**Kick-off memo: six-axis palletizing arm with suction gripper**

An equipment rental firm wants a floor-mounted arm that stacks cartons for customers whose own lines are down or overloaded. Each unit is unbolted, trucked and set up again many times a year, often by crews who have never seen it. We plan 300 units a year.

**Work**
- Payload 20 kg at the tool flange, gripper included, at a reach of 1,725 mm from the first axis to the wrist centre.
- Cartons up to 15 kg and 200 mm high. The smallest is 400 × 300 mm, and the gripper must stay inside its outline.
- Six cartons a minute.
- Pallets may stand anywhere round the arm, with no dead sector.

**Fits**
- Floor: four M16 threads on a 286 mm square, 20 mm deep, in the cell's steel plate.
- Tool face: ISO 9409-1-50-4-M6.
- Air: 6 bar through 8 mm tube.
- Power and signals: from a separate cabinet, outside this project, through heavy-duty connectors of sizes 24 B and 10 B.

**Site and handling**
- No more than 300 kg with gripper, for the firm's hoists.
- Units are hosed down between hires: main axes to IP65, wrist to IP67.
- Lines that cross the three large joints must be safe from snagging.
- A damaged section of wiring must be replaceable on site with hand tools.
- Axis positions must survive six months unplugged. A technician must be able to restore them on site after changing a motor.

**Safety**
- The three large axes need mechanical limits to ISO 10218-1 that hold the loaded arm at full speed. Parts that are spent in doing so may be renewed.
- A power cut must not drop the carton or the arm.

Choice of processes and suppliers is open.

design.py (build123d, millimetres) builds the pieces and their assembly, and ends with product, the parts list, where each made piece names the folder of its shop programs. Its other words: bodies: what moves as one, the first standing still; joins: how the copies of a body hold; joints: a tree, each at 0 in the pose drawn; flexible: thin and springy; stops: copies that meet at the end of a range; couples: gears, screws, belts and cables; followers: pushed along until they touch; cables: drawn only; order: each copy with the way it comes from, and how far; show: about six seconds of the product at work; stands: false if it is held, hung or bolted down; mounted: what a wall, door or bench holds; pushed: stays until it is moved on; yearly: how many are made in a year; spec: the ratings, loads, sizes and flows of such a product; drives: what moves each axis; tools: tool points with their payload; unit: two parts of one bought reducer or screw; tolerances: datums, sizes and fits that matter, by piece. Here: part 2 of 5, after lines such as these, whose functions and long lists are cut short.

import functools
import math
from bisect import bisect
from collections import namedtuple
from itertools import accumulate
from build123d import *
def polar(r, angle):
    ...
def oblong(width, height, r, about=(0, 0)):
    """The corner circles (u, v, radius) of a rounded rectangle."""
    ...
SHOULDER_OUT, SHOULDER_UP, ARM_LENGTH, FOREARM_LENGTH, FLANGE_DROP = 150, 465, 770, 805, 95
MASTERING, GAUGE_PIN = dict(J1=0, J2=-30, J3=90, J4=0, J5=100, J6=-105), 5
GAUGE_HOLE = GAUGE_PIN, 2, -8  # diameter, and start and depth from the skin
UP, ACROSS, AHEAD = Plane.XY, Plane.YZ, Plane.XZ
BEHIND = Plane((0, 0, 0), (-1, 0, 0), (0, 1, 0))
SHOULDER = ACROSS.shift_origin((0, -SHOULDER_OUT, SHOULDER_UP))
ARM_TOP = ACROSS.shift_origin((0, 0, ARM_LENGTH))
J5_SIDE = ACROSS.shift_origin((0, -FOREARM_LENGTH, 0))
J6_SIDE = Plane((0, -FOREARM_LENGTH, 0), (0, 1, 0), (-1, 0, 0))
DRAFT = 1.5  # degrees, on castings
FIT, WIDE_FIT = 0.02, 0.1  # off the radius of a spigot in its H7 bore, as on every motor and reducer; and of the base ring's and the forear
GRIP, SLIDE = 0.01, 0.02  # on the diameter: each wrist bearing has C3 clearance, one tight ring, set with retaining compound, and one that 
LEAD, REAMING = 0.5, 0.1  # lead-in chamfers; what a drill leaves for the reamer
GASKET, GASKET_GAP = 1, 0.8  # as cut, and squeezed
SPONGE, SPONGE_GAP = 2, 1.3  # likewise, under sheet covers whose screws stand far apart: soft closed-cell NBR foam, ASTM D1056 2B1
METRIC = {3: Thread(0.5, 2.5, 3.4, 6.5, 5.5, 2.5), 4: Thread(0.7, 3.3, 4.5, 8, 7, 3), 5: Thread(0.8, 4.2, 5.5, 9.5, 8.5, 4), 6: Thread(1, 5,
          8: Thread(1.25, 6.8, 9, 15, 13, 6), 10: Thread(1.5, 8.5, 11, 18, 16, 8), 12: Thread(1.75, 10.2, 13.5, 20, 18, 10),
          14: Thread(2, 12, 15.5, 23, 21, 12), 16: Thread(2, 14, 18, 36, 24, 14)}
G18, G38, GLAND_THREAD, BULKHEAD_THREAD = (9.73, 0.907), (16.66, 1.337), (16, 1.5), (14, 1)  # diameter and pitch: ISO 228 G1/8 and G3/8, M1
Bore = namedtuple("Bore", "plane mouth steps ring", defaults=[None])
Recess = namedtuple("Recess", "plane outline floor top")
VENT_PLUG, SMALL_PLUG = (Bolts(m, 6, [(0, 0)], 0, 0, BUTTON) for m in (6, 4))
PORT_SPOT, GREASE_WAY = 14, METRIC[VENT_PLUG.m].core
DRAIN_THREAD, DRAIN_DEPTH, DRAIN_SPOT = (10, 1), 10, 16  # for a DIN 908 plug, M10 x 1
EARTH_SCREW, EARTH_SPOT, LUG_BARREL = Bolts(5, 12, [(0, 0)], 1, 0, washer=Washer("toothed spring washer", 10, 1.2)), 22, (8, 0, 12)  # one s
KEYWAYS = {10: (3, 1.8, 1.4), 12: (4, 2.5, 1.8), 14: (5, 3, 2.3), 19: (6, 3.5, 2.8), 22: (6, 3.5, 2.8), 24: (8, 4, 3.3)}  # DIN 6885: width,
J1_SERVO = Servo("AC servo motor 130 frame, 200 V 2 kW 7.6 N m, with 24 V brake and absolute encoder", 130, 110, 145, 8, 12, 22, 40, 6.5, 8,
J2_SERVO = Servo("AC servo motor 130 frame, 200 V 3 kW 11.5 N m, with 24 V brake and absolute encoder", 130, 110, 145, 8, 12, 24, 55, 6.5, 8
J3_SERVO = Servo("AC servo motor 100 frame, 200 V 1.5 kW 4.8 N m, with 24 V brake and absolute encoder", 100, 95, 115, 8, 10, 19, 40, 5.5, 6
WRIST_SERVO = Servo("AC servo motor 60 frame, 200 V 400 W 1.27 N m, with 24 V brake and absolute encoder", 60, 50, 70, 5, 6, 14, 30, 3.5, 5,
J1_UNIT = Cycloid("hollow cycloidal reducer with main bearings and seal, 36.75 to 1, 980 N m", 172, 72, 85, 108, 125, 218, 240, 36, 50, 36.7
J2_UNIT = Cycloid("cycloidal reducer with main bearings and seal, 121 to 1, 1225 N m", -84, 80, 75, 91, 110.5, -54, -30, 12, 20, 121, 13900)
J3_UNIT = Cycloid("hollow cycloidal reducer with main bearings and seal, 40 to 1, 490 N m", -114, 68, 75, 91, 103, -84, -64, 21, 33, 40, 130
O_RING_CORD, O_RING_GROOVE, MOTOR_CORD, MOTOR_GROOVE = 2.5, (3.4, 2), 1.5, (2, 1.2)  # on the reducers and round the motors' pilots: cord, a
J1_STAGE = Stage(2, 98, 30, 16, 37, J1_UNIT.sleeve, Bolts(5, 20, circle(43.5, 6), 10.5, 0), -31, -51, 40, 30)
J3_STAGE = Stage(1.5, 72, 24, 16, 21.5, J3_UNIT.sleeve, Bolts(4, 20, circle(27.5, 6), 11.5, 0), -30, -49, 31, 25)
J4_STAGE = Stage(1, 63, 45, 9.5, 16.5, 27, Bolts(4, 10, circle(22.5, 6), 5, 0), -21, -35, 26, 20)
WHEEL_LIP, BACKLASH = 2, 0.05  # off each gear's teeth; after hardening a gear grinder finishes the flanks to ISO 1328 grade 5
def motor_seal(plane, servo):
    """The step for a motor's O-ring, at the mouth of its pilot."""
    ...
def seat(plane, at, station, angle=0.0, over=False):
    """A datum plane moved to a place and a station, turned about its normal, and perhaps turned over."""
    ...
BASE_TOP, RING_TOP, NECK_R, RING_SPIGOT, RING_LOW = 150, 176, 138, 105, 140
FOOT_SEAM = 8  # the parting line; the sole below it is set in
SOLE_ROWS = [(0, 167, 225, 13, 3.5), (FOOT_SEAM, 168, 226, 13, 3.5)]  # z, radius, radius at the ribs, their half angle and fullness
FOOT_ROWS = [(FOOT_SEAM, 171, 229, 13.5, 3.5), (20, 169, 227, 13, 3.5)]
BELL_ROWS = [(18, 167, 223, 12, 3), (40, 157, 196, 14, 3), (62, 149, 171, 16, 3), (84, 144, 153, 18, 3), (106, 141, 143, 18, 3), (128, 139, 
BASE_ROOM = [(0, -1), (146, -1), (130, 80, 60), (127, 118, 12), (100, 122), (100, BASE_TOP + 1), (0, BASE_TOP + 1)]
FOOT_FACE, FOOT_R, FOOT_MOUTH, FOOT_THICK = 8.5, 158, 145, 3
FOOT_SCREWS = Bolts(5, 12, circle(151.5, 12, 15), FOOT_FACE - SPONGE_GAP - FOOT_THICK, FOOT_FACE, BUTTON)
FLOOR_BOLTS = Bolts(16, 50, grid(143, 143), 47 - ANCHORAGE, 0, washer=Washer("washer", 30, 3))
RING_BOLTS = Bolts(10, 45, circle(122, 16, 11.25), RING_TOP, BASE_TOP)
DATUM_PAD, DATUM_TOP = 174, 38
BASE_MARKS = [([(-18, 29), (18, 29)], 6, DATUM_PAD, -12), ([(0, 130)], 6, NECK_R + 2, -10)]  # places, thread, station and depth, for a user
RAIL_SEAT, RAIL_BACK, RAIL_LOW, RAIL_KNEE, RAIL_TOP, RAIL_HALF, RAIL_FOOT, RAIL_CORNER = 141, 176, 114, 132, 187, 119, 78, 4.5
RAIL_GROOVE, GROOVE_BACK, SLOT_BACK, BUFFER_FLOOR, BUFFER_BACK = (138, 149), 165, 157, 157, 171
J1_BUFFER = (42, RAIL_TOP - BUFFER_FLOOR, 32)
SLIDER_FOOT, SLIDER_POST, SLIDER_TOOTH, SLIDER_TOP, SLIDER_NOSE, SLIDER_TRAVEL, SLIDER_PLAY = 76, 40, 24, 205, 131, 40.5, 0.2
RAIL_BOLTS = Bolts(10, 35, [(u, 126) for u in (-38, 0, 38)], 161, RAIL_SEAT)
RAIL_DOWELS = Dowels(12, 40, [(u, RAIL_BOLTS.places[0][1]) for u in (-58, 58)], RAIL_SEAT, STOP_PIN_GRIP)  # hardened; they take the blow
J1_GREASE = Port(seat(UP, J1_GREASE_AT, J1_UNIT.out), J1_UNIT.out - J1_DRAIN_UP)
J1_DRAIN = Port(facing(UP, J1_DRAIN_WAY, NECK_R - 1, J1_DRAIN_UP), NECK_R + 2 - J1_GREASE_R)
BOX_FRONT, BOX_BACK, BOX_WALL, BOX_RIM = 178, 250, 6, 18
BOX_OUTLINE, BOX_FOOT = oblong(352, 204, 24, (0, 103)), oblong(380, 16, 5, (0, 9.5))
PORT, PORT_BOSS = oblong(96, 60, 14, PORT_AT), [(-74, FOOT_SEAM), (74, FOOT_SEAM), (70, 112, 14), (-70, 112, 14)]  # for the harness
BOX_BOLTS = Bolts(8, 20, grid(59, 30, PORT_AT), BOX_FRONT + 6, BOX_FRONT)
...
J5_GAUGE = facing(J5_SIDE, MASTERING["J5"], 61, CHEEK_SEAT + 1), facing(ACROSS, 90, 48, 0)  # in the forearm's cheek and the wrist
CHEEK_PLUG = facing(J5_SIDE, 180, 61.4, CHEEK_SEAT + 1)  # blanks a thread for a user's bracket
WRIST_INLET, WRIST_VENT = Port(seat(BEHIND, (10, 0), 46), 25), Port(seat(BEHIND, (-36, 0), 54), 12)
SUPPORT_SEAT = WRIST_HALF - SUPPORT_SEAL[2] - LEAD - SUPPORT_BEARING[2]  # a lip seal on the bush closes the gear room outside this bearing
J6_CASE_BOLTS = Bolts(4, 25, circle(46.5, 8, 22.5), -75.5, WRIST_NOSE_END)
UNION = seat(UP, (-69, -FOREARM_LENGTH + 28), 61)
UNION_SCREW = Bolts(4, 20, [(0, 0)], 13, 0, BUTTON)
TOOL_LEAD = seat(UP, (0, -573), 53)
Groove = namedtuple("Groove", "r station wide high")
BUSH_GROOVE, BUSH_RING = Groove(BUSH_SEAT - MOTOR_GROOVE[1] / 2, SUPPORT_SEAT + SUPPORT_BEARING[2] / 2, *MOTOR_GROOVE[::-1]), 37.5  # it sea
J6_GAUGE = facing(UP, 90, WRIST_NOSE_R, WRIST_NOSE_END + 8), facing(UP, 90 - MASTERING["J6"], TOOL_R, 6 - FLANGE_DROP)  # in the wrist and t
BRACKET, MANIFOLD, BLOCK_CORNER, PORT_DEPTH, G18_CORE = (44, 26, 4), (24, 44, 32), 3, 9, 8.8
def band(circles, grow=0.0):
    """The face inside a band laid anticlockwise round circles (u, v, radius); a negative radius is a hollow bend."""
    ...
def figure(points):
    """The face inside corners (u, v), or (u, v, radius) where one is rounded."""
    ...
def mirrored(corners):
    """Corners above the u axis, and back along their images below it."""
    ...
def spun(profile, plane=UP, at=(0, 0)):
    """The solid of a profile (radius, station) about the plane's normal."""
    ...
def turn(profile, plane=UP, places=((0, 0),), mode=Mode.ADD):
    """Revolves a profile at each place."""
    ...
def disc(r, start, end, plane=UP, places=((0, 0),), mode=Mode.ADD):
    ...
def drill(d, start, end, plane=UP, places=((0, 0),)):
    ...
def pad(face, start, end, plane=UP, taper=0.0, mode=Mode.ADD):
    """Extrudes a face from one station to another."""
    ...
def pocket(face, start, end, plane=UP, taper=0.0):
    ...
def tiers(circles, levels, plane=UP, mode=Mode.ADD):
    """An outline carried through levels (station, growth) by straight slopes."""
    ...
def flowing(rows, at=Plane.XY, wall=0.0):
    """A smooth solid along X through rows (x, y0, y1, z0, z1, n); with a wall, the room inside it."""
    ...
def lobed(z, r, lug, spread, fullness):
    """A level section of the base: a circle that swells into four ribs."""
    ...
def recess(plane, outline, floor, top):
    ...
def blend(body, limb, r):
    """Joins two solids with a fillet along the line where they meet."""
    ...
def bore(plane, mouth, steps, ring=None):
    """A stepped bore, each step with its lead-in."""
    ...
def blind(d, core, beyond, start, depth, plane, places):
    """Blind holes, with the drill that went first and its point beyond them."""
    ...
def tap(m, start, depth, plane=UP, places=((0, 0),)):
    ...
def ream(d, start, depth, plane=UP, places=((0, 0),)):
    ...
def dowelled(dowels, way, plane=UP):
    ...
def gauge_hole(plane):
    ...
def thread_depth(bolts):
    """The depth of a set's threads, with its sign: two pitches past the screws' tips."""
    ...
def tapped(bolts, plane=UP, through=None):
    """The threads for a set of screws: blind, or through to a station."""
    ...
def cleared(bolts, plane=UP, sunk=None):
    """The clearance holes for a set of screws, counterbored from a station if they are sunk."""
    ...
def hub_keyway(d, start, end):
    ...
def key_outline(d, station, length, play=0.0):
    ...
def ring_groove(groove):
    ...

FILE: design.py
def grease_ports(*ports):
    for plane, length in ports:
        drill(PORT_SPOT, 0, 10, plane)
        drill(VENT_PLUG.m, 0, thread_depth(VENT_PLUG), plane)
        grease_way(plane, length)


def grease_drain(plane, length):
    drill(DRAIN_SPOT, 0, 10, plane)
    drill(DRAIN_THREAD[0], 0, -DRAIN_DEPTH, plane)
    grease_way(plane, length, DRAIN_THREAD[0] - DRAIN_THREAD[1])


def grease_way(plane, length, d=GREASE_WAY):
    """A drilled passage, with the drill's point beyond its length."""
    turn([(0, 0), (d / 2, 0), (d / 2, -length), (0, -length - d / 2 * math.tan(math.radians(20)))], plane, mode=Mode.SUBTRACT)


def earth_points(planes, screw=EARTH_SCREW):
    """Bare spot faces, each with its own thread."""
    for plane in planes:
        drill(EARTH_SPOT, 0, 3, plane)
        tapped(screw, plane)


def junction_seats(junction):
    drill(JUNCTION_LEG + 2, 0, 3, junction.plane, junction.screws.places)
    tapped(junction.screws, junction.plane)


def spur_outline(module, teeth):
    """Involute teeth of 20 degrees, the first on +X."""
    pitch, edges = module * teeth / 2, []
    base, root, tip = pitch * math.cos(math.radians(20)), pitch - 1.25 * module, pitch + module
    involute = lambda r: math.degrees(math.tan(math.acos(min(base / r, 1))) - math.acos(min(base / r, 1)))
    half = lambda r: math.degrees((math.pi / 2 - BACKLASH / module) / teeth) + involute(pitch) - involute(r)
    radii = (root, pitch, tip)
    for k in range(teeth):
        a, step = 360 * k / teeth, 360 / teeth
        rise, fall = [polar(r, a - half(r)) for r in radii], [polar(r, a + half(r)) for r in radii[::-1]]
        edges += [Edge.make_three_point_arc(*rise), Edge.make_line(rise[-1], fall[0]), Edge.make_three_point_arc(*fall), Edge.make_line(fall[-1], polar(root, a + step - half(root)))]
    return Face(Wire(edges))


# ================================================================ base
@functools.cache
def base_body():
    with BuildPart() as body:
        for rows in (BELL_ROWS, FOOT_ROWS, SOLE_ROWS):
            add(Solid.make_loft([lobed(*row) for row in rows]))
        pad(figure(PORT_BOSS), 100, BOX_FRONT, BEHIND)
        pad(band(oblong(2 * RAIL_FOOT, 48, 6, (0, RAIL_SEAT - 17))), FOOT_SEAM, BASE_TOP, taper=DRAFT)  # the rail's pad
        for way in (-90, 180):  # datum pads
            pad(Rot(0, 0, way) * band(oblong(50, 56, 6, (DATUM_PAD - 25, 0))), FOOT_SEAM, DATUM_TOP, taper=DRAFT)
    return body.part


@functools.cache
def base_room():
    with BuildPart() as room:
        turn(BASE_ROOM)
        pad(band(PORT), 100, BOX_FRONT + 1, BEHIND)
    return room.part


BASE_SEAT = Bore(UP, BASE_TOP, [(RING_SPIGOT, RING_LOW - 2)])
FOOT_SEAT = Bore(UP, 0, [(FOOT_R + 1, FOOT_FACE)])


def make_base():
    with BuildPart() as base:
        add(base_body())
        add(base_room(), mode=Mode.SUBTRACT)
        bore(*BASE_SEAT)
        bore(*FOOT_SEAT)
        tapped(FOOT_SCREWS)
        cleared(FLOOR_BOLTS, sunk=70)
        tapped(RING_BOLTS)
        tapped(BOX_BOLTS, BEHIND)
        tapped(BASE_EARTH_SCREW, BASE_EARTH)
        pocket(band(oblong(2 * RAIL_HALF, 10, 0, (0, RAIL_SEAT + 5))), RAIL_LOW - 1, BASE_TOP)
        tapped(RAIL_BOLTS, BEHIND)
        blind(RAIL_DOWELS.d, RAIL_DOWELS.d - REAMING, LEAD, RAIL_SEAT, -RAIL_DOWELS.length / 2 - LEAD, BEHIND, RAIL_DOWELS.places)
        for places, *thread in BASE_MARKS:
            tap(*thread, AHEAD, places)
    return base.part


def make_foot_plate():
    with BuildPart() as plate:
        disc(FOOT_R, FOOT_SCREWS.seat, FOOT_FACE - SPONGE_GAP)
        cleared(FOOT_SCREWS)
    return plate.part


BASE_RING = [(J1_TUBE.outer - 2, RING_LOW), (RING_SPIGOT - 1, RING_LOW), (RING_SPIGOT - WIDE_FIT, RING_LOW + 1), (RING_SPIGOT - WIDE_FIT, BASE_TOP), (NECK_R - 1, BASE_TOP), (NECK_R, BASE_TOP + 1),
             (NECK_R, RING_TOP - 2), (NECK_R - 2, RING_TOP), (J1_UNIT.carrier + LEAD, RING_TOP), (J1_UNIT.carrier, RING_TOP - LEAD), (J1_UNIT.carrier, J1_UNIT.out),
             (J1_TUBE.flange + LEAD, J1_UNIT.out), (J1_TUBE.flange, J1_UNIT.out - LEAD), (J1_TUBE.flange, J1_TUBE.back), (J1_TUBE.outer - 2, J1_TUBE.back)]


def make_base_ring():
    with BuildPart() as ring:
        turn(BASE_RING)
        cleared(RING_BOLTS)
        cleared(J1_CARRIER_BOLTS)
        grease_way(*J1_GREASE)
        grease_drain(*J1_DRAIN)
        gauge_hole(J1_GAUGE[0])
    return ring.part


BUFFER_AT = (SLIDER_POST + J1_BUFFER[0]) / 2 + SLIDER_TRAVEL, (BUFFER_FLOOR + RAIL_TOP) / 2
BUFFER_OUTLINE, RAIL_ROOM = oblong(*J1_BUFFER[:2], RAIL_CORNER + LEAD), 2 * BUFFER_AT[0] + J1_BUFFER[0]
RAIL_OUTLINE = [(RAIL_FOOT, RAIL_LOW, 6), (RAIL_HALF, RAIL_KNEE, 6), (RAIL_HALF, RAIL_TOP, 6), (-RAIL_HALF, RAIL_TOP, 6), (-RAIL_HALF, RAIL_KNEE, 6), (-RAIL_FOOT, RAIL_LOW, 6)]
# The rail's ways are open toward the base, whose pad closes them: for the slider's neck, for its foot, and for its post and the buffers.
RAIL_WAYS = [Recess(UP, oblong(RAIL_ROOM, high - low, RAIL_CORNER, (0, (low + high) / 2)), floor, top) for low, high, floor, top in (
    (RAIL_GROOVE[0], RAIL_TOP + 6, SLOT_BACK, RAIL_SEAT), (*RAIL_GROOVE, GROOVE_BACK, SLOT_BACK), (BUFFER_FLOOR, RAIL_TOP + 6, BUFFER_BACK, SLOT_BACK))]


def make_j1_stop_rail():
    with BuildPart() as rail:
        pad(figure(RAIL_OUTLINE), RAIL_SEAT, RAIL_BACK)
        for way in RAIL_WAYS:
            recess(*way)
        cleared(RAIL_BOLTS, sunk=RAIL_BACK)
        drill(RAIL_DOWELS.d, RAIL_SEAT, RAIL_BACK, places=RAIL_DOWELS.places)
    return rail.part


SLIDER_FLANK = [(SLIDER_FOOT / 2, RAIL_GROOVE[0], 3), (SLIDER_FOOT / 2, BUFFER_FLOOR - SLIDER_PLAY, 3), (SLIDER_POST / 2, BUFFER_FLOOR - SLIDER_PLAY, RAIL_CORNER),
                (SLIDER_POST / 2, RAIL_TOP - 4, 2), (SLIDER_TOOTH / 2, RAIL_TOP - 1, RAIL_CORNER), (SLIDER_TOOTH / 2, SLIDER_TOP, 1)]
SLIDER_OUTLINE = [*SLIDER_FLANK, *((-u, v, r) for u, v, r in SLIDER_FLANK[::-1])]
SLIDER_BACK = BUFFER_BACK - LEAD
# Steps right across it: under its nose, behind its foot, and for the rail's ledge.
SLIDER_STEPS = [Recess(UP, oblong(SLIDER_FOOT + 20, high - low, min(8.5, (high - low) / 2 - LEAD), (0, (low + high) / 2)), floor, top) for low, high, floor, top in (
    (RAIL_GROOVE[0] - 4, DOG_LOW, RAIL_SEAT + SLIDER_PLAY, SLIDER_NOSE), (RAIL_GROOVE[0] - 4, BUFFER_FLOOR, GROOVE_BACK - SLIDER_PLAY, SLIDER_BACK),
    (RAIL_GROOVE[1] - SLIDER_PLAY, BUFFER_FLOOR + SLIDER_PLAY, SLOT_BACK - SLIDER_PLAY, SLIDER_BACK))]


def make_j1_stop():
    with BuildPart() as slider:
        pad(figure(SLIDER_OUTLINE), SLIDER_NOSE, SLIDER_BACK)
        for step in SLIDER_STEPS:
            recess(*step)
    return slider.part


def make_j1_buffer():
    with BuildPart() as buffer:
        pad(band(BUFFER_OUTLINE), -J1_BUFFER[2], 0)
    return buffer.part


def make_j1_dog():
    with BuildPart() as dog:
        pad(figure(mirrored(DOG_FLANK)), DOG_LOW, FLOOR_LOW)
        cleared(DOG_BOLTS, sunk=DOG_LOW)
        dowelled(DOG_DOWELS, -1)
    return dog.part


def tube_profile(tube):
    way, edge = math.copysign(1, tube.end - tube.back), 0.3
    return [(tube.inner + 1, tube.back), (tube.flange + TUBE_PRESS, tube.back), (tube.flange + TUBE_PRESS, tube.face), (tube.outer, tube.face), (tube.outer, tube.end - CONE_SLOPE * tube.cone * way),
            (tube.outer - tube.cone, tube.end), (tube.inner + edge, tube.end), (tube.inner, tube.end - edge * way), (tube.inner, tube.back + way)]


def cable_tube(tube):
    with BuildPart() as part:
        turn(tube_profile(tube))
    return part.part


def make_j1_tube():
    return cable_tube(J1_TUBE)


def make_j3_tube():
    return cable_tube(J3_TUBE)


def make_j4_tube():
    return cable_tube(J4_TUBE)


@functools.cache
def connector_box_body():
    with BuildPart() as body:
        pad(band(BOX_OUTLINE), BOX_BACK, BOX_FRONT, taper=DRAFT)
        fillet(body.faces().sort_by(Axis.Z)[0].edges(), 10)
        pad(band(BOX_FOOT), BOX_BACK, BOX_FRONT + 12, taper=DRAFT)
    return body.part


@functools.cache
def connector_box_room():
    with BuildPart() as room:
        pad(band(BOX_OUTLINE, -BOX_WALL), BOX_BACK - 10, BOX_FRONT + 8, taper=DRAFT)
        fillet(room.faces().sort_by(Axis.Z)[0].edges(), 5)
        pad(band(BOX_OUTLINE, -BOX_RIM), BOX_BACK - 12, BOX_BACK + 1)
        pad(band(PORT), BOX_FRONT - 1, BOX_FRONT + 12)
    return room.part


def make_connector_box():
    with BuildPart() as box:
        add(connector_box_body())
        add(connector_box_room(), mode=Mode.SUBTRACT)
        cleared(BOX_BOLTS, sunk=BOX_FRONT + 10)
        tapped(PANEL_SCREWS, through=BOX_BACK - 10)
        drill(METRIC[EARTH_SCREW.m].clear, BOX_FRONT, BOX_BOLTS.seat, places=[BASE_EARTH_AT])
        drill(EARTH_SPOT, BOX_BOLTS.seat, BOX_FRONT + 10, places=[BASE_EARTH_AT])
    return box.part


def make_connector_panel():
    with BuildPart() as panel:
        pad(band(BOX_OUTLINE, -1), PANEL_INSIDE, PANEL_FACE)
        for socket, screws in ((POWER_SOCKET, POWER_SCREWS), (SIGNAL_SOCKET, SIGNAL_SCREWS)):
            pocket(band(oblong(socket.pitch - 17, 36, 3, socket.at)), PANEL_INSIDE, PANEL_FACE)
            tapped(screws, seat(UP, socket.at, PANEL_FACE), through=-PANEL_THICK)
        pocket(band(BATTERY_WINDOW), PANEL_INSIDE, PANEL_FACE)
        tapped(BATTERY_SCREWS, through=PANEL_INSIDE)
        drill(BULKHEAD_THREAD[0], PANEL_INSIDE, PANEL_FACE, places=[AIR_INLET])
        drill(EARTH_SCREW.m, PANEL_INSIDE, PANEL_FACE, places=EARTH_PLACES)
        cleared(PANEL_SCREWS)
    return panel.part


def make_battery_hatch():
    with BuildPart() as hatch:
        pad(band(BATTERY_HATCH), PANEL_FACE + GASKET_GAP, BATTERY_SCREWS.seat)
        drill(BOARD_SCREWS.m, PANEL_FACE, BATTERY_SCREWS.seat, seat(UP, BOARD_AT, 0), BOARD_SCREWS.places)
        cleared(BATTERY_SCREWS)
    return hatch.part


def make_battery_board():
    with BuildPart() as board:
        pad(band(oblong(*BOARD_SIZE, 0)), 0, BOARD_THICK)
        drill(3.2, 0, BOARD_THICK, places=BOARD_SCREWS.places)
        for at in CELL_PLACES:
            drill(2.6, 0, BOARD_THICK, seat(UP, at, 0), HOLDER_HOLES)
    return board.part


def gasket(outline, window, screws, thick=GASKET, gap=GASKET_GAP):
    """A cover's gasket, drawn as cut, on the rim that carries the screws' threads."""
    way = math.copysign(1, screws.seat - screws.face)
    start = screws.face - way * (thick - gap) / 2
    with BuildPart() as part:
        pad(band(outline, -0.5), start, start + way * thick)
        pocket(window, start, start + way * thick)
        drill(METRIC[screws.m].clear, start, start + way * thick, places=screws.places)
    return part.part


def make_panel_gasket():
    return gasket(BOX_OUTLINE, band(BOX_OUTLINE, -BOX_RIM), PANEL_SCREWS)


def make_battery_gasket():
    return gasket(BATTERY_HATCH, band(BATTERY_WINDOW), BATTERY_SCREWS)


def make_hatch_gasket():
    return gasket(HATCH_OUTLINE, band(TURRET_ROOM), HATCH_SCREWS, SPONGE, SPONGE_GAP)


def make_duct_gasket():
    return gasket(DUCT_OUTLINE, band(DUCT_OUTLINE, -DUCT_LAND), DUCT_SCREWS)


def make_access_gasket():
    return gasket(ACCESS_OUTLINE, band(ACCESS_WINDOW.outline), ACCESS_SCREWS, SPONGE, SPONGE_GAP)


def make_hub_gasket():
    return gasket([(0, 0, HUB_COVER_R)], band([(0, 0, HUB_MOUTH)]), HUB_SCREWS)


def make_foot_gasket():
    return gasket([(0, 0, FOOT_R)], band([(0, 0, FOOT_MOUTH)]), FOOT_SCREWS, SPONGE, SPONGE_GAP)


def make_dome_gasket():
    return gasket([(*DOME_AT, DOME_R)], band([(*DOME_AT, DOME_MOUTH)]), DOME_SCREWS)


def make_rear_gasket():
    return gasket([(*REAR_AT, REAR_R)], band([(*REAR_AT, REAR_MOUTH)]), REAR_SCREWS)


def make_side_gasket():
    return gasket(SIDE_OUTLINE, band(SIDE_OUTLINE, -RIM_WIDTH), SIDE_SCREWS)


# ================================================================ gears
def wheel_recess(stage):
    """The radius of the recess for the screws' heads."""
    return stage.screws.places[0][0] + METRIC[stage.screws.m].sink / 2


def wheel_profile(stage):
    tip = stage.module * (stage.wheel / 2 + 1)
    return [(stage.bore, 0), (stage.pilot, 0), (stage.pilot, LEAD - WHEEL_LIP), (stage.pilot + LEAD, -WHEEL_LIP), (tip, -WHEEL_LIP), (tip, stage.width),
            (wheel_recess(stage), stage.width), (wheel_recess(stage), stage.screws.seat), (stage.bore, stage.screws.seat)]


def wheel(stage):
    with BuildPart() as part:
        pad(spur_outline(stage.module, stage.wheel), -WHEEL_LIP, stage.width)
        bore(UP, -WHEEL_LIP, [(stage.pilot, 0)])
        drill(2 * stage.bore, 0, stage.width)
        drill(2 * wheel_recess(stage), stage.screws.seat, stage.width)
        cleared(stage.screws)
    return part.part


def pinion_profile(stage, servo):
    """The blank: its hub bears on the motor shaft's shoulder, and the end screw on the floor of its recess."""
    tip, r, floor = stage.module * (stage.pinion / 2 + 1), servo.shaft / 2, -servo.shaft_length - 0.5
    return [(r + LEAD, -servo.shoulder), (stage.hub / 2, -servo.shoulder), (stage.hub / 2, stage.teeth_from), (tip, stage.teeth_from), (tip, stage.teeth_to),
            (stage.recess / 2, stage.teeth_to), (stage.recess / 2, floor), (r, floor), (r, -servo.shoulder - LEAD)]


def pinion(stage, servo):
    with BuildPart() as part:
        pad(spur_outline(stage.module, stage.pinion), stage.teeth_to, stage.teeth_from)
        disc(stage.hub / 2, stage.teeth_from, -servo.shoulder)
        bore(UP, -servo.shoulder, [(servo.shaft / 2, stage.teeth_to)])
        drill(stage.recess, stage.teeth_to, -servo.shaft_length - 0.5)
        hub_keyway(servo.shaft, stage.teeth_to, 0)
    return part.part


def make_j1_wheel():
    return wheel(J1_STAGE)


def make_j3_wheel():
    return wheel(J3_STAGE)


def make_j4_wheel():
    return wheel(J4_STAGE)


def make_j1_pinion():
    return pinion(J1_STAGE, J1_SERVO)


def make_j3_pinion():
    return pinion(J3_STAGE, J3_SERVO)


def make_j4_pinion():
    return pinion(J4_STAGE, WRIST_SERVO)


# ================================================================ turret
@functools.cache
def turret_body():
    roof = FLOOR_R * 1.1 * math.tan(math.radians(DRAFT))
    with BuildPart() as floor:
        turn([(0, FLOOR_LOW), (FLOOR_R, FLOOR_LOW), (FLOOR_R, FLOOR_TOP + 1), (0, FLOOR_TOP + 1)])
        pocket(figure([(-1.1 * FLOOR_R, FLOOR_TOP - roof), (0, FLOOR_TOP), (1.1 * FLOOR_R, FLOOR_TOP - roof), (1.1 * FLOOR_R, 300), (-1.1 * FLOOR_R, 300)]), -200, 200, AHEAD)
        turn([(FLOOR_R + 1, FLOOR_LOW + 30), (FLOOR_R + 1, FLOOR_TOP + 1), (FLOOR_R - 10, FLOOR_TOP + 1)], mode=Mode.SUBTRACT)
    with BuildPart() as body:
        pad(band(CHEEK_OUTLINE), 0, 100, SHOULDER, 2 * DRAFT)
        pocket(figure([*CHEEK_SLOPE, (200, CHEEK_SLOPE[1][1]), (200, CHEEK_SLOPE[0][1])]), -300, 400, AHEAD)
        fillet(body.faces().filter_by(lambda f: f.normal_at().X > 0.9)[0].edges(), 16)
        pad(band(CHEEK_OUTLINE), 0, CHEEK_FACE, SHOULDER, DRAFT)
        fillet(body.faces().sort_by(Axis.X)[0].edges(), 3)
        pad(band([(0, 0, J2_BOSS_R)]), CHEEK_FACE, J2_SEAM + 1, SHOULDER, 5)
        pad(band(STOP_BOSS), CHEEK_FACE, STOP_BOSS_FACE, SHOULDER, 20)
        pad(band(HATCH_OUTLINE, 3), 0, HATCH_FACE, SHOULDER, DRAFT)
        pad(figure(BRIDGE_SECTION), BRIDGE_END, CHEEK_FACE, BRIDGE, -DRAFT)
        add(floor.part)
        for x in (-70, 70):  # the J1 motor's pad
            pad(band(oblong(150, 66, 4, (J1_MOTOR_AT[1] - 5, J1_MOTOR.origin.Z - 28))), 0, J1_MOTOR_AT[0] + x, ACROSS, DRAFT)
    return body.part

@functools.cache
def turret_room():
    r, wall = BRIDGE_BORE / 2, CHEEK_ROOM[0][0]
    with BuildPart() as room:
        pad(band(CHEEK_OUTLINE, -CHEEK_WALL), CHEEK_FACE, HATCH_FACE, SHOULDER)
        drill(2 * (CHEEK_R - CHEEK_WALL + 1), CHEEK_FACE, HATCH_FACE, SHOULDER)
        pad(figure(CHEEK_ROOM), -100, 300, AHEAD, mode=Mode.INTERSECT)
        pad(band(TURRET_ROOM), 0, HATCH_FACE + 1, SHOULDER)
        turn([(0, BRIDGE_END - 1), (r, BRIDGE_END - 1), (r, CHEEK_FACE + 2), (r + 6, wall), (r + 6, wall + 1), (0, wall + 1)], BRIDGE)
    return room.part


J1_BORE = Bore(UP, FLOOR_LOW, [(J1_UNIT.flange, J1_UNIT.flange_to), J1_ROOM, (J1_SEAL[1] / 2, J1_ROOM[1] + J1_SEAL[2]), (J1_TUBE.outer + 2, 290)])
J1_MOTOR_BORE, J1_PAD = Bore(J1_MOTOR, -MOTOR_GROOVE[1], [(J1_SERVO.spigot / 2, -7), (36, J1_STAGE.teeth_to - 2)]), Recess(J1_MOTOR, oblong(160, 140, 11, (0, 4.5)), 0, 5)
J2_BORE = Bore(SHOULDER, J2_SEAM + 1, [(J2_UNIT.flange + 1, J2_UNIT.flange_to), (J2_UNIT.case, -2), (J2_SERVO.spigot / 2, J2_MOTOR_FACE)], ring=1)
J2_POCKET, HATCH_SEAT = Recess(J2_MOTOR, oblong(134, 134, 11), 0, 42), Recess(SHOULDER, [(u, v, r + 1) for u, v, r in HATCH_OUTLINE], HATCH_FACE, 116)
BRIDGE_SEAT = Bore(BRIDGE, BRIDGE_END, [(BRIDGE_SPIGOT, BRIDGE_END + SPIGOT_LENGTH + LEAD)])
J2_STOP_SEATS = [Recess(place, oblong(54, 88, 0, (-5, aside / 2)), 0, 12) for place, (*_, aside) in zip(J2_STOPS, J2_STOP_WAYS)]  # flats right across the bridge


def make_turret():
    with BuildPart() as turret:
        add(turret_body())
        add(turret_room(), mode=Mode.SUBTRACT)
        # J1: the reducer's seat, the gear room, the seal and the motor
        bore(*J1_BORE)
        recess(*J1_PAD)
        bore(*J1_MOTOR_BORE)
        recess(*motor_seal(J1_MOTOR, J1_SERVO))
        tapped(J1_MOTOR_BOLTS, J1_MOTOR)
        tapped(TURRET_BOLTS)
        for place in DOG_SEATS:
            tapped(DOG_BOLTS, place)
            dowelled(DOG_PIN_HOLES, 1, place)
        gauge_hole(J1_GAUGE[1])
        # J2: the reducer's seat on one side, the motor's on the other
        bore(*J2_BORE)
        recess(*J2_POCKET)
        recess(*motor_seal(J2_MOTOR, J2_SERVO))
        tapped(J2_MOTOR_BOLTS, J2_MOTOR)
        tapped(J2_CASE_BOLTS, SHOULDER)
        tap(6, CHEEK_FACE, 12, SHOULDER, STOP_HOLES[:-2])
        tap(6, STOP_BOSS_FACE, 12, SHOULDER, STOP_HOLES[-2:])
        grease_ports(J1_INLET, J1_VENT)
        grease_drain(*J2_DRAIN)
        # the bridge: the stops' seats and the duct's
        for ledge in J2_STOP_SEATS:
            recess(*ledge)
            tapped(J2_STOP_SCREWS, ledge.plane)
        bore(*BRIDGE_SEAT)
        tapped(BRIDGE_BOLTS, SHOULDER)
        dowelled(BRIDGE_DOWEL, 1, SHOULDER)
        # the junction, the hatch, the earth and the lifting point
        junction_seats(TURRET_JUNCTION)
        recess(*HATCH_SEAT)
        tapped(HATCH_SCREWS, SHOULDER)
        earth_points(TURRET_EARTHS, TURRET_EARTH_SCREW)
        drill(22, SLING_BOLT.seat, SLING_BOLT.seat + 5, places=SLING_BOLT.places)
        tapped(SLING_BOLT)
    return turret.part


def make_turret_hatch():
    with BuildPart() as hatch:
        pad(band(HATCH_OUTLINE), HATCH_FACE + SPONGE_GAP, HATCH_SCREWS.seat)
        pocket(band(GROMMET_HOLE), HATCH_FACE, HATCH_SCREWS.seat, seat(UP, GROMMET_AT, 0))
        cleared(HATCH_SCREWS)
    return hatch.part


@functools.cache
def duct_body():
    with BuildPart() as body:
        pad(band(DUCT_OUTLINE), DUCT_RIM, DUCT_SEAM - 1, taper=DRAFT)
        pad(band([(0, 0, V_RING_R)]), DUCT_SEAM - 1, DUCT_NECK, taper=DRAFT)
        pad(band(DUCT_BOSS), DUCT_SEAM - 1, BRIDGE_END, taper=DRAFT)
        pad(band(oblong(24, ZERO_PLATE_SIZE[1] + 2, 2, (ZERO_PLATE.origin.X + 10, ZERO_PLATE.origin.Y))), DUCT_RIM, DUCT_SEAM - 1, taper=DRAFT)
    return body.part


@functools.cache
def duct_room():
    r, end = BRIDGE_BORE / 2, BRIDGE_END + SPIGOT_LENGTH + 2
    with BuildPart() as room:
        pad(band(DUCT_OUTLINE, -DUCT_LAND), DUCT_RIM - 1, DUCT_SEAM - 1 - DUCT_WALL)
        disc(DUCT_MOUTH, DUCT_RIM, DUCT_NECK + 1)
        turn([(0, DUCT_RIM), (r + 2, DUCT_RIM), (r + 2, DUCT_SEAM - DUCT_WALL), (r, DUCT_SEAM), (r, end), (0, end)], places=[BRIDGE_AT])
        pad(band([(*BRIDGE_AT, r), (*down_duct(BRIDGE_ALONG - 10, 0), r + 1)]), DUCT_RIM, DUCT_SEAM + 1)  # room for the harness to bend
    return room.part


ZERO_SEAT = Recess(ZERO_PLATE, oblong(24, 70, 11), 0, 3)


def make_duct():
    end = BRIDGE_END + SPIGOT_LENGTH
    with BuildPart() as duct:
        add(duct_body())
        turn([(0, BRIDGE_END), (BRIDGE_SPIGOT - FIT, BRIDGE_END), (BRIDGE_SPIGOT - FIT, end - LEAD), (BRIDGE_SPIGOT - FIT - LEAD, end), (0, end)], places=[BRIDGE_AT])
        add(duct_room(), mode=Mode.SUBTRACT)
        recess(*ZERO_SEAT)
        tapped(ZERO_SCREWS, ZERO_PLATE)
        ream(*GAUGE_HOLE, J2_GAUGE[0])
        cleared(BRIDGE_BOLTS, sunk=BRIDGE_BOLTS.seat - 3)
        dowelled(BRIDGE_DOWEL, -1)
        tapped(DUCT_SCREWS)
    return duct.part


@functools.cache
def duct_cover_body():
    rim = DUCT_RIM - GASKET_GAP
    with BuildPart() as body:
        pad(band(DUCT_OUTLINE), rim, DUCT_TOP, taper=8)
        fillet(body.faces().sort_by(Axis.Z)[0].edges(), 6)
        pocket(band(DUCT_OUTLINE, -15), rim, DUCT_TOP + DUCT_WALL, taper=20)
    return body.part


def make_duct_cover():
    with BuildPart() as cover:
        add(duct_cover_body())
        cleared(DUCT_SCREWS, sunk=DUCT_TOP)
    return cover.part


def make_j2_stop():
    with BuildPart() as stop:
        pad(band(oblong(*J2_STOP_SIZE[:2], BLOCK_CORNER)), STOP_PLATE_THICK, STOP_PLATE_THICK + J2_STOP_SIZE[2])
    return stop.part


def make_j2_stop_plate():
    with BuildPart() as plate:
        pad(band(STOP_PLATE), 0, STOP_PLATE_THICK)
        cleared(J2_STOP_SCREWS)
    return plate.part


def make_zero_plate():
    with BuildPart() as plate:
        pad(band(oblong(*ZERO_PLATE_SIZE, 2)), 0, SHEET)
        cleared(ZERO_SCREWS)
        drill(GAUGE_PIN + 3, 0, SHEET)
    return plate.part


# ================================================================ lower arm
@functools.cache
def lower_arm_body():
    with BuildPart() as body:
        add(blend(blend(flowing(ARM_ROWS, Plane.ZX), spun(TOP_HUB, ARM_TOP), TOP_BLEND), spun(LOW_HUB, ACROSS), LOW_BLEND))
        for z, face, r in ARM_BOSSES:
            turn([(0, face), (r, face), (r + 5, face + 16), (0, face + 16)], ACROSS, [(0, z)])
        pad(figure(J3_DOG), *J3_DOG_ENDS, ARM_TOP)
    return body.part


@functools.cache
def lower_arm_room():
    low, top = J2_CARRIER_BOLTS.seat - 1, J3_CARRIER_BOLTS.seat - 1
    with BuildPart() as room:
        add(flowing(ARM_ROOM_ROWS, Plane.ZX))
        turn([(0, low), (98, low, 10), (90, DUCT_SEAM + 14, 5), (LOW_MOUTH, DUCT_SEAM + 12), (LOW_MOUTH, DUCT_SEAM), (0, DUCT_SEAM)], ACROSS)
        turn([(0, top), (96, top, 10), (96, TOP_HUB_BALL - 60, 60), (0, TOP_HUB_BALL - 60)], ARM_TOP)
        disc(HUB_MOUTH, -40, 1, HUB_COVER)
        drill(CLIP_BOSS, -12, 1, TRUNK_CLIP)
    return room.part


LOW_BORE = Bore(ACROSS, J2_SEAM - 1, [(J2_UNIT.case + 2, J2_UNIT.out + 4), (J2_UNIT.carrier, J2_UNIT.out)])
TOP_BORE = Bore(ARM_TOP, J3_SEAM - 1, [(J3_UNIT.flange + 1, J3_SEAM - 6), (J3_UNIT.case + 2, J3_UNIT.out + 4), (J3_UNIT.carrier, J3_UNIT.out), (J3_TUBE.flange, J3_TUBE.back), (J3_TUBE.outer, J3_CARRIER_BOLTS.seat - 3)])
V_RING_SEAT = Bore(ACROSS, DUCT_SEAM + 1, [(V_RING_R + 9, DUCT_SEAM - 1 + V_RING_FITTED)])
HUB_SEAT = Recess(HUB_COVER, [(0, 0, HUB_COVER_R + 5)], 0, 70)
ACCESS_SEAT, ACCESS_WINDOW = Recess(ACROSS, oblong(62, 110, 11, ACCESS_AT), ACCESS_FACE, ACCESS_FACE - 6), Recess(ACROSS, oblong(36, 72, 11, ACCESS_AT), ACCESS_FACE + 13, ACCESS_FACE)


def boss_holes(z, r):
    return [(0, z - r / 2), (0, z + r / 2)]


def make_lower_arm():
    with BuildPart() as arm:
        add(lower_arm_body())
        recess(*HUB_SEAT)
        add(lower_arm_room(), mode=Mode.SUBTRACT)
        bore(*LOW_BORE)
        cleared(J2_CARRIER_BOLTS, ACROSS, sunk=J2_CARRIER_BOLTS.seat - 2)
        bore(*V_RING_SEAT)
        grease_ports(J2_INLET, J3_INLET)
        earth_points(ARM_EARTHS)
        bore(*TOP_BORE)
        cleared(J3_CARRIER_BOLTS, ARM_TOP, sunk=J3_CARRIER_BOLTS.seat - 2)
        for dowel, hub, gauge in ((J2_DOWEL, ACROSS, J2_GAUGE[1]), (J3_DOWEL, ARM_TOP, J3_GAUGE[0])):
            dowelled(dowel, -1, hub)
            gauge_hole(gauge)
        tapped(HUB_SCREWS, HUB_COVER)
        tapped(HUB_PLUG_SCREW, HUB_PLUG)
        drill(CLIP_BOSS + 1, 0, 2, TRUNK_CLIP)
        tapped(TRUNK_CLIP_SCREW, TRUNK_CLIP)
        recess(*ACCESS_SEAT)
        recess(*ACCESS_WINDOW)
        tapped(ACCESS_SCREWS, ACROSS, through=ACCESS_FACE + 15)
        for z, face, r in ARM_BOSSES:
            tap(5, face, 8, ACROSS, boss_holes(z, r))
    return arm.part


@functools.cache
def hub_cover_body():
    with BuildPart() as body:
        turn([(0, 7), (55, 7, 30), (HUB_MOUTH - 2, GASKET_GAP), (HUB_COVER_R, GASKET_GAP), (HUB_COVER_R - 0.5, 6, 2), (62, 12, 60), (0, 12)])
    return body.part


def make_hub_cover():
    with BuildPart() as cover:
        add(hub_cover_body())
        cleared(HUB_SCREWS, sunk=12)
    return cover.part


def make_access_plate():
    with BuildPart() as plate:
        pad(band(ACCESS_OUTLINE), ACCESS_FACE - SPONGE_GAP, ACCESS_SCREWS.seat)
        cleared(ACCESS_SCREWS)
    return plate.part


# ================================================================ elbow
HANGER = oblong(VALVE_BOX_SIDE, VALVE_BOX_SIDE, VALVE_BOX_R)
HANGER_LENGTH, PLUG_INSET = 16, VALVE_BOX_WALL + 0.2
HANGER_BORE = Bore(VALVE_BOX, VALVE_BOX_TOP - HANGER_LENGTH, [(22, -92)])


@functools.cache
def elbow_body():
    with BuildPart() as rib:  # from the lifting point down to J3's seam
        pad(band(oblong(50, 36, 4, (-22, 0))), -50, 0, EYE_PAD, 3)
        pocket(figure([(J3_SEAM - 2, 112), (-50, 140), (-30, 150), (J3_SEAM - 2, 150)]), 0, 50, AHEAD)
    with BuildPart() as body:
        add(blend(flowing(BALL_ROWS), spun(NOSE, AHEAD), NOSE_BLEND))
        split(bisect_by=ACROSS.offset(J3_SEAM + 1))
        disc(REAR_R, 60, REAR_FACE, BEHIND, [REAR_AT])
        pad(band(HANGER, 12), -75, VALVE_BOX_TOP, VALVE_BOX, 10)
        pad(band(oblong(34, 44, 6)), -50, 0, EYE_PAD, 3)
        add(rib.part)
        for way in (1, -1):  # the stop's lug, and a boss above and below it
            pad(band(oblong(20, 28, 4, (J3_SEAM + 11.5, -104))), 0, way * 57, taper=DRAFT)
            pad(band(oblong(40, LUG_FRONT + 2 - LUG_BACK, 3, (J3_SEAM + 7, -(LUG_FRONT + 2 + LUG_BACK) / 2))), 0, way * LUG_HALF, taper=DRAFT)
        pad(figure(mirrored([(J3_SEAM - 8, LUG_HALF), (LUG_SHOULDER, LUG_HALF, 4), (LUG_END, LUG_TIP, 4)])), LUG_BACK + 1, LUG_FRONT + 2.5, AHEAD)
    return body.part


@functools.cache
def elbow_room():
    with BuildPart() as room:
        add(flowing(BALL_ROWS[2:-1], wall=BALL_WALL))
        split(bisect_by=ACROSS.offset(-38))
        drill(2 * REAR_R - 2, 112, REAR_FACE, BEHIND, [REAR_AT])
        pocket(figure(REAR_RIB), REAR_AT[1] - REAR_RIB_HALF, REAR_AT[1] + REAR_RIB_HALF)
        drill(2 * J3_ROOM[0] + 16, J3_SEAM, J3_TUBE.end - 2, ACROSS)
        drill(2 * J3_PAD_R, -60, 0, J3_MOTOR)
        drill(3 * JUNCTION_LEG + 2, -35, 1, ELBOW_JUNCTION.plane, ELBOW_JUNCTION.screws.places)
        for boss in ELBOW_EARTHS:
            drill(EARTH_SPOT + 4, -35, 1, boss)
        drill(26, -29, 0, EYE_PAD)  # keeps the lifting point's thread blind
        drill(196, 88, 150, AHEAD)  # the wall that carries the J4 motor
        disc(DOME_MOUTH, DOME_SEAM - 30, DOME_SEAM + 1, ACROSS, [DOME_AT])
        disc(REAR_MOUTH, 98, REAR_FACE + 1, BEHIND, [REAR_AT])
    return room.part


J3_BORE = Bore(ACROSS, J3_SEAM + 1, [(J3_UNIT.flange + 0.5, J3_UNIT.flange_to), (J3_UNIT.case, -48), (J3_UNIT.carrier + 2, -44), J3_ROOM, (J3_SEAL[1] / 2, J3_ROOM[1] + J3_SEAL[2]), (J3_TUBE.outer + 1, 6)], ring=1)
J4_BORE = Bore(AHEAD, NOSE_END, [(75, J4_SEAT), (J4_BODY, J4_ROOM), (J4_SEAL[1] / 2, J4_ROOM - J4_SEAL[2]), (J4_TUBE.outer + 2, 86)], ring=1)
J3_MOTOR_BORE = Bore(J3_MOTOR, -MOTOR_GROOVE[1], [(J3_SERVO.spigot / 2, -7.5), (37, -41), (20.5, J3_STAGE.teeth_to - 1)])
J4_MOTOR_BORE = Bore(J4_MOTOR, -MOTOR_GROOVE[1], [(WRIST_SERVO.spigot / 2, J4_STAGE.teeth_to - 3)])
J4_MOTOR_SEAT, LUG_SEAT = Recess(J4_MOTOR, oblong(64, 64, 10), 0, 15), Recess(AHEAD, oblong(46, 70, 11, (LUG_SHOULDER + 1, 0)), LUG_FRONT, LUG_FRONT + 3)


def make_elbow():
    with BuildPart() as elbow:
        add(elbow_body())
        add(elbow_room(), mode=Mode.SUBTRACT)
        # J3: the reducer's seat, the gear room, the seal and the motor
        bore(*J3_BORE)
        bore(*J3_MOTOR_BORE)
        recess(*motor_seal(J3_MOTOR, J3_SERVO))
        tapped(J3_CASE_BOLTS, ACROSS)
        tapped(J3_MOTOR_BOLTS, J3_MOTOR)
        # J4 likewise
        bore(*J4_BORE)
        recess(*J4_MOTOR_SEAT)
        bore(*J4_MOTOR_BORE)
        recess(*motor_seal(J4_MOTOR, WRIST_SERVO))
        tapped(J4_CASE_BOLTS, AHEAD)
        tapped(J4_MOTOR_BOLTS, J4_MOTOR)
        # covers and fittings
        grease_ports(J3_VENT, J4_INLET, J4_VENT)
        earth_points(ELBOW_EARTHS)
        gauge_hole(J3_GAUGE[1])
        ream(*GAUGE_HOLE, AHEAD.offset(NOSE_END), J4_GAUGE)
        tapped(DOME_SCREWS, ACROSS)
        tapped(REAR_SCREWS, BEHIND)
        junction_seats(ELBOW_JUNCTION)
        recess(*LUG_SEAT)
        tapped(J3_STOP_SCREWS, AHEAD)
        tap(*LUG_HOLES[1:], AHEAD, LUG_HOLES[0])
        tap(10, 0, -18, EYE_PAD)
        drill(24, 0, 8, AIR_OUTLET)
        drill(BULKHEAD_THREAD[0], 0, -12, AIR_OUTLET)
        pad(band(HANGER, -PLUG_INSET), VALVE_BOX_TOP, VALVE_BOX_TOP - HANGER_LENGTH, VALVE_BOX)
        bore(*HANGER_BORE)
        for side in BOX_SIDES[1:]:
            tapped(HANGER_SCREWS, side)
    return elbow.part


@functools.cache
def dome_body():
    rim = DOME_SEAM + GASKET_GAP
    with BuildPart() as body:
        turn([(0, DOME_TOP - 6), (DOME_MOUTH - 12, DOME_TOP - 6, 42), (DOME_MOUTH - 1, rim), (DOME_R, rim), (DOME_R - 12, DOME_TOP, 52), (0, DOME_TOP)], places=[DOME_AT])
        for k in range(-2, 3):  # cooling ribs
            pad(band(oblong(144 - 8 * k * k, 13, 6, (DOME_AT[0], DOME_AT[1] + 24 * k))), DOME_TOP - 2, DOME_TOP + 5, taper=15)
    return body.part


def make_dome():
    with BuildPart() as dome:
        add(dome_body())
        cleared(DOME_SCREWS, sunk=DOME_TOP)
    return dome.part


def make_rear_cover():
    with BuildPart() as cover:
        disc(REAR_R, REAR_FACE + GASKET_GAP, REAR_SCREWS.seat, places=[REAR_AT])
        cleared(REAR_SCREWS)
    return cover.part


SADDLE_PLAY = 0.5  # on the lug's cast flanks
J3_STOP_OUTLINE = mirrored([(J3_STOP_ENDS[0], J3_STOP_HALF - 12), (J3_STOP_ENDS[0] + 8, J3_STOP_HALF), (J3_STOP_ENDS[1], J3_STOP_HALF), (J3_STOP_ENDS[1], LUG_HALF + SADDLE_PLAY),
                            (LUG_SHOULDER, LUG_HALF + SADDLE_PLAY, 4), (LUG_END - SADDLE_PLAY, LUG_TIP, 4)])


def make_j3_stop():
    with BuildPart() as stop:
        pad(figure(J3_STOP_OUTLINE), LUG_BACK, LUG_FRONT)
    return stop.part


def make_j3_stop_plate():
    with BuildPart() as plate:
        pad(band(oblong(18, 36, 2, (J3_STOP_ENDS[0] + 9, 0))), LUG_FRONT, J3_STOP_SCREWS.seat)
        cleared(J3_STOP_SCREWS)
    return plate.part


def make_valve_box():
    with BuildPart() as box:
        pad(band(HANGER), VALVE_BOX_END, VALVE_BOX_TOP, VALVE_BOX)
        pocket(band(HANGER, -VALVE_BOX_WALL), VALVE_BOX_END, VALVE_BOX_TOP, VALVE_BOX)
        for screws, sides in VALVE_BOX_HOLES:
            for side in sides:
                cleared(screws, side)
    return box.part


LID_THICK, LID_PLUG, LID_HOLLOW, VENT_BOSS = 3, 12, oblong(74, 56, 8), (9, 4)  # the boss's radius and height


def make_valve_box_lid():
    with BuildPart() as lid:
        pad(band(HANGER), VALVE_BOX_END - LID_THICK, VALVE_BOX_END, VALVE_BOX)
        pad(band(HANGER, -PLUG_INSET), VALVE_BOX_END, VALVE_BOX_END + LID_PLUG, VALVE_BOX)
        pocket(band(LID_HOLLOW), VALVE_BOX_END, VALVE_BOX_END + LID_PLUG, VALVE_BOX)
        disc(VENT_BOSS[0], VALVE_BOX_END - 1, VALVE_BOX_END + VENT_BOSS[1], VALVE_BOX)
        drill(G18[0], VALVE_BOX_END - LID_THICK, VALVE_BOX_END + VENT_BOSS[1], VALVE_BOX)  # for the non-return valve that lets the exhaust out
        for side in BOX_SIDES[::2]:
            tapped(LID_SCREWS, side)
    return lid.part


# ================================================================ forearm
J4_FLANGE = [(J4_TUBE.outer + 0.5, J4_OUT), (J4_FACE, J4_OUT), (J4_FACE, J4_OUT - 2 + LEAD), (J4_FACE + LEAD, J4_OUT - 2), (56, J4_OUT - 2), (56, NOSE_END + 1), (NOSE_R - LEAD, NOSE_END + 1),
             (NOSE_R, NOSE_END + 1 + LEAD), (NOSE_R, FLANGE_BACK), (FLANGE_SPIGOT + LEAD, FLANGE_BACK), (FLANGE_SPIGOT, FLANGE_BACK - LEAD), (FLANGE_SPIGOT, J4_TUBE.back),
             (J4_TUBE.flange + LEAD, J4_TUBE.back), (J4_TUBE.flange, J4_TUBE.back - LEAD), (J4_TUBE.flange, J4_TUBE.face), (J4_TUBE.outer + 0.5, J4_TUBE.face)]


def make_j4_flange():
    with BuildPart() as flange:
        turn(J4_FLANGE)
        cleared(J4_OUT_BOLTS, sunk=J4_TUBE.back)
        tapped(FOREARM_BOLTS, through=NOSE_END + 1)
        drill(FOREARM_DOWELS.d, NOSE_END, FLANGE_BACK, places=FOREARM_DOWELS.places)
        drill(GAUGE_PIN, NOSE_END, FLANGE_BACK, places=J4_GAUGE)
    return flange.part

@functools.cache
def forearm_body():
    with BuildPart() as body:
        for side in (J5_SIDE, J6_SIDE):
            pad(band(SIDE_OUTLINE, 1.6), 0, SIDE_RIM, side, 1.2)
        pad(band(oblong(40, 20, 4, (FOREARM_LENGTH + UNION.origin.Y, UNION.origin.Z - 7))), -FORK_GAP + 1, -SIDE_RIM, J5_SIDE, DRAFT)  # the union's boss
        add(flowing(NECK_ROWS, Plane((0, 0, 0), (0, -1, 0), (1, 0, 0))))
        turn([(0, FLANGE_BACK), (NOSE_R, FLANGE_BACK), (NOSE_R, FLANGE_FRONT - 1), (60, FLANGE_FRONT + 1), (0, FLANGE_FRONT + 1)], AHEAD)
    return body.part


@functools.cache
def forearm_room():
    with BuildPart() as room:
        turn([(0, FLANGE_BACK - 4), (NECK_BORE / 2, FLANGE_BACK - 4), (NECK_BORE / 2, FLANGE_FRONT), (63, FLANGE_FRONT, 5), (50, 260, 100), (50, 400, 30), (THROAT_R, NECK_CLAMP + 2), (THROAT_R, 460), (0, 460)], AHEAD)
        pad(band(oblong(2 * PLATE_SEAT - 20, 92, 8)), 440, FOREARM_LENGTH - FORK_DEPTH - 10, AHEAD)  # the motors' bay
        for side in (J5_SIDE, J6_SIDE):  # the belts' rooms
            pad(band(SIDE_OUTLINE, -RIM_WIDTH), CHEEK_SEAT + 2, SIDE_RIM + 1, side)
            pad(band([(140, -31, 8), (327, 0, 39), (140, 31, 8)]), PLATE_SEAT + 2, SIDE_RIM, side)
        for span in (J5_SPAN, J6_SPAN):
            pad(band(oblong(*MOTOR_WINDOW, 6, (span, 0))), -CHEEK_SEAT, CHEEK_SEAT, J5_SIDE)
    return room.part


@functools.cache
def forearm_fork():
    with BuildPart() as fork:
        pad(band(oblong(2 * FORK_GAP, 2 * FORK_DEPTH, 35, (0, -FOREARM_LENGTH))), -70, 70)
        for side in (J5_SIDE, J6_SIDE):
            drill(2 * BUSH_FLANGE, CHEEK_BOSS, CHEEK_SEAT, side)
    return fork.part


def plate_seat(side, span):
    return Recess(side, oblong(MOTOR_PLATE[0] + 5, MOTOR_PLATE[1] + 1, 10.5, (span, 0)), PLATE_SEAT, SIDE_RIM)


def bush_seat(side):
    return Bore(side, CHEEK_SEAT + 2, [(BUSH_FLANGE + 1, CHEEK_SEAT), (BUSH_SEAT, CHEEK_BOSS - 4)])


UNION_SEAT = Recess(UNION, oblong(32, 60, 11), 0, 3)


def make_forearm():
    with BuildPart() as forearm:
        add(forearm_body())
        turn([(0, FLANGE_BACK), (FLANGE_SPIGOT - WIDE_FIT, FLANGE_BACK), (FLANGE_SPIGOT - WIDE_FIT, SPIGOT_END + LEAD), (FLANGE_SPIGOT - WIDE_FIT - LEAD, SPIGOT_END), (0, SPIGOT_END)], AHEAD)
        add([forearm_room(), forearm_fork()], mode=Mode.SUBTRACT)
        for side, span in ((J5_SIDE, J5_SPAN), (J6_SIDE, J6_SPAN)):
            bore(*bush_seat(side))
            recess(*plate_seat(side, span))
            tapped(PLATE_SCREWS, seat(side, (span, 0), 0), through=PLATE_SEAT - 10)
            ream(*TENSION_HOLE, seat(side, (span, 0), 0), [TENSION_AT])
            tapped(SIDE_SCREWS, side)
        cleared(J5_OUT_BOLTS, J5_SIDE)
        tapped(BUSH_SCREWS, J6_SIDE, through=CHEEK_BOSS)
        cleared(FOREARM_BOLTS, AHEAD, sunk=FLANGE_FRONT + 3)
        drill(FOREARM_HOLE, FLANGE_BACK, FOREARM_BOLTS.seat, AHEAD, FOREARM_BOLTS.places)
        drill(FOREARM_DOWELS.d, FLANGE_BACK, FLANGE_FRONT + 1, AHEAD, FOREARM_DOWELS.places)
        drill(GAUGE_PIN + 0.5, FLANGE_BACK, FLANGE_FRONT + 1, AHEAD, J4_GAUGE)
        gauge_hole(J5_GAUGE[0])
        tapped(VENT_PLUG, CHEEK_PLUG)
        earth_points([FOREARM_EARTH])
        recess(*UNION_SEAT)
        tapped(UNION_SCREW, UNION)
        drill(24, 0, 6, TOOL_LEAD)
        drill(GLAND_THREAD[0], 0, -10, TOOL_LEAD)
    return forearm.part


@functools.cache
def side_cover_body():
    rim = SIDE_RIM + GASKET_GAP
    with BuildPart() as body:
        tiers(SIDE_OUTLINE, [(rim, 0), (rim + 5, -0.5), (SIDE_TOP, -14)])
        tiers(SIDE_OUTLINE, [(rim, -RIM_WIDTH), (SIDE_TOP - SIDE_WALL, -18)], mode=Mode.SUBTRACT)
    return body.part


def make_side_cover():
    with BuildPart() as cover:
        add(side_cover_body())
        cleared(SIDE_SCREWS, sunk=SIDE_TOP)
        drill(CLIP_THREAD, SIDE_RIM, SIDE_TOP, places=CLIP_HOLES)
    return cover.part


def make_motor_plate():
    with BuildPart() as plate:
        pad(band(oblong(*MOTOR_PLATE[:2], 10)), PLATE_SEAT, PLATE_SCREWS.seat)
        drill(WRIST_SERVO.spigot + 0.3, PLATE_SEAT, PLATE_SCREWS.seat)
        drill(WRIST_SERVO.m, PLATE_SEAT, PLATE_SCREWS.seat, places=WRIST_MOTOR_BOLTS.places)
        for u, v in PLATE_SCREWS.places:  # slots to tension the belt
            pocket(band([(u - 2, v, 2.75), (u + 2, v, 2.75)]), PLATE_SEAT, PLATE_SCREWS.seat)
        pocket(band([(TENSION_AT[0], v, TENSION_CAM / 2) for v in (-3, 3)]), PLATE_SEAT, PLATE_SCREWS.seat)
    return plate.part


# From the gear room outward a bush holds a lip seal, a circlip, the locating bearing against a land, and the floating bearing 0.5 clear of it.
BUSH_BORE, JOURNAL, SEAL_TRACK = (SHAFT_BEARING[1] + SLIDE) / 2, (SHAFT_BEARING[0] + GRIP) / 2, WRIST_SEAL[0] / 2
BEARING_SEATS = (46, BUSH_TOP - SHAFT_BEARING[2])
BEARING_SHOULDERS = (BEARING_SEATS[0] + SHAFT_BEARING[2], BEARING_SEATS[1])
BUSH_LAND = (BEARING_SHOULDERS[0], BEARING_SHOULDERS[1] - 0.5)
CIRCLIP_THICK, CIRCLIP_GROOVE = 1.2, Groove(SHAFT_BEARING[1] / 2, BEARING_SEATS[0] - 0.65, 1.2, 1.3)  # DIN 472 24
WRIST_BUSH = [(BUSH_BORE + LEAD, BUSH_END), (BUSH_R - (SUPPORT_SEAT - BUSH_END) / CONE_SLOPE, BUSH_END), (BUSH_R, SUPPORT_SEAT), (BUSH_R, CHEEK_SEAT),
              (BUSH_FLANGE, CHEEK_SEAT), (BUSH_FLANGE, BUSH_TOP), (BUSH_BORE + LEAD, BUSH_TOP),
              (BUSH_BORE, BUSH_TOP - LEAD), (BUSH_BORE, BUSH_LAND[1]), (10.5, BUSH_LAND[1]), (10.5, BUSH_LAND[0]), (BUSH_BORE, BUSH_LAND[0]), (BUSH_BORE, BUSH_END + LEAD)]
BEARING_SPACER = [(r, BEARING_SHOULDERS[k]) for r, k in ((6.1, 0), (7.5, 0), (7.5, 1), (6.1, 1))]  # the pulley's screw clamps the inner rings through it, not through the balls
SHAFT_ENDS = (MITRE_SEAT + 0.5, BELT_AT - 0.5)
WRIST_SHAFT = [(0, SHAFT_ENDS[0]), (4.5, SHAFT_ENDS[0]), (4.99, SHAFT_ENDS[0] + LEAD), (4.99, SHAFT_SHOULDER), (SEAL_TRACK - 1, SHAFT_SHOULDER), (SEAL_TRACK, SHAFT_SHOULDER + CONE_SLOPE),
               (SEAL_TRACK, BEARING_SEATS[0]), (JOURNAL, BEARING_SEATS[0]), (JOURNAL, SHAFT_ENDS[1] - LEAD), (5.5, SHAFT_ENDS[1]), (0, SHAFT_ENDS[1])]


def make_wrist_bush():
    with BuildPart() as bush:
        turn(WRIST_BUSH)
        ring_groove(BUSH_GROOVE)
        ring_groove(CIRCLIP_GROOVE)
        cleared(BUSH_SCREWS)
    return bush.part


def make_bearing_spacer():
    with BuildPart() as spacer:
        turn(BEARING_SPACER)
    return spacer.part


def make_wrist_shaft():
    with BuildPart() as shaft:
        turn(WRIST_SHAFT)
        for d, station in SHAFT_KEYS:
            pocket(key_outline(d, station, KEY_LENGTH), d / 2 - KEYWAYS[d][1], d, ACROSS)
        for end, way in zip(SHAFT_ENDS, (1, -1)):
            tap(SHAFT_END_THREAD[0], end, way * SHAFT_END_THREAD[1])
    return shaft.part


# ================================================================ wrist
@functools.cache
def wrist_body():
    with BuildPart() as body:
        add(blend(spun(WRIST_BARREL, ACROSS), spun(WRIST_NOSE), 3))
    return body.part


J5_BORE, SUPPORT_BORE = Bore(ACROSS, WRIST_HALF, [(J5_BODY, J5_SEAT), (24, -WRIST_HALF)]), Bore(ACROSS, -WRIST_HALF, [((SUPPORT_BEARING[1] - GRIP) / 2, -SUPPORT_SEAT)])
J6_BORE = Bore(UP, WRIST_NOSE_END, [(J6_BODY, WRIST_NOSE_END + 7), (17, -15)])


def make_wrist():
    with BuildPart() as wrist:
        add(wrist_body())
        for hole in (J5_BORE, SUPPORT_BORE, J6_BORE):
            bore(*hole)
        tapped(J5_CASE_BOLTS, ACROSS)
        tapped(J6_CASE_BOLTS)
        tap(4, 49, -8, AHEAD, WRIST_MARKS)
        grease_ports(WRIST_INLET, WRIST_VENT)
        gauge_hole(J5_GAUGE[1])
        gauge_hole(J6_GAUGE[0])
    return wrist.part


RING_FACE = WRIST_NOSE_END - RING_THICK
WRIST_RING = [(40 + LEAD, RING_FACE), (WRIST_NOSE_R, RING_FACE), (WRIST_NOSE_R, RING_FACE - RING_THICK + 1), (WRIST_NOSE_R - 1, RING_FACE - RING_THICK), (40, RING_FACE - RING_THICK), (40, RING_FACE - LEAD)]
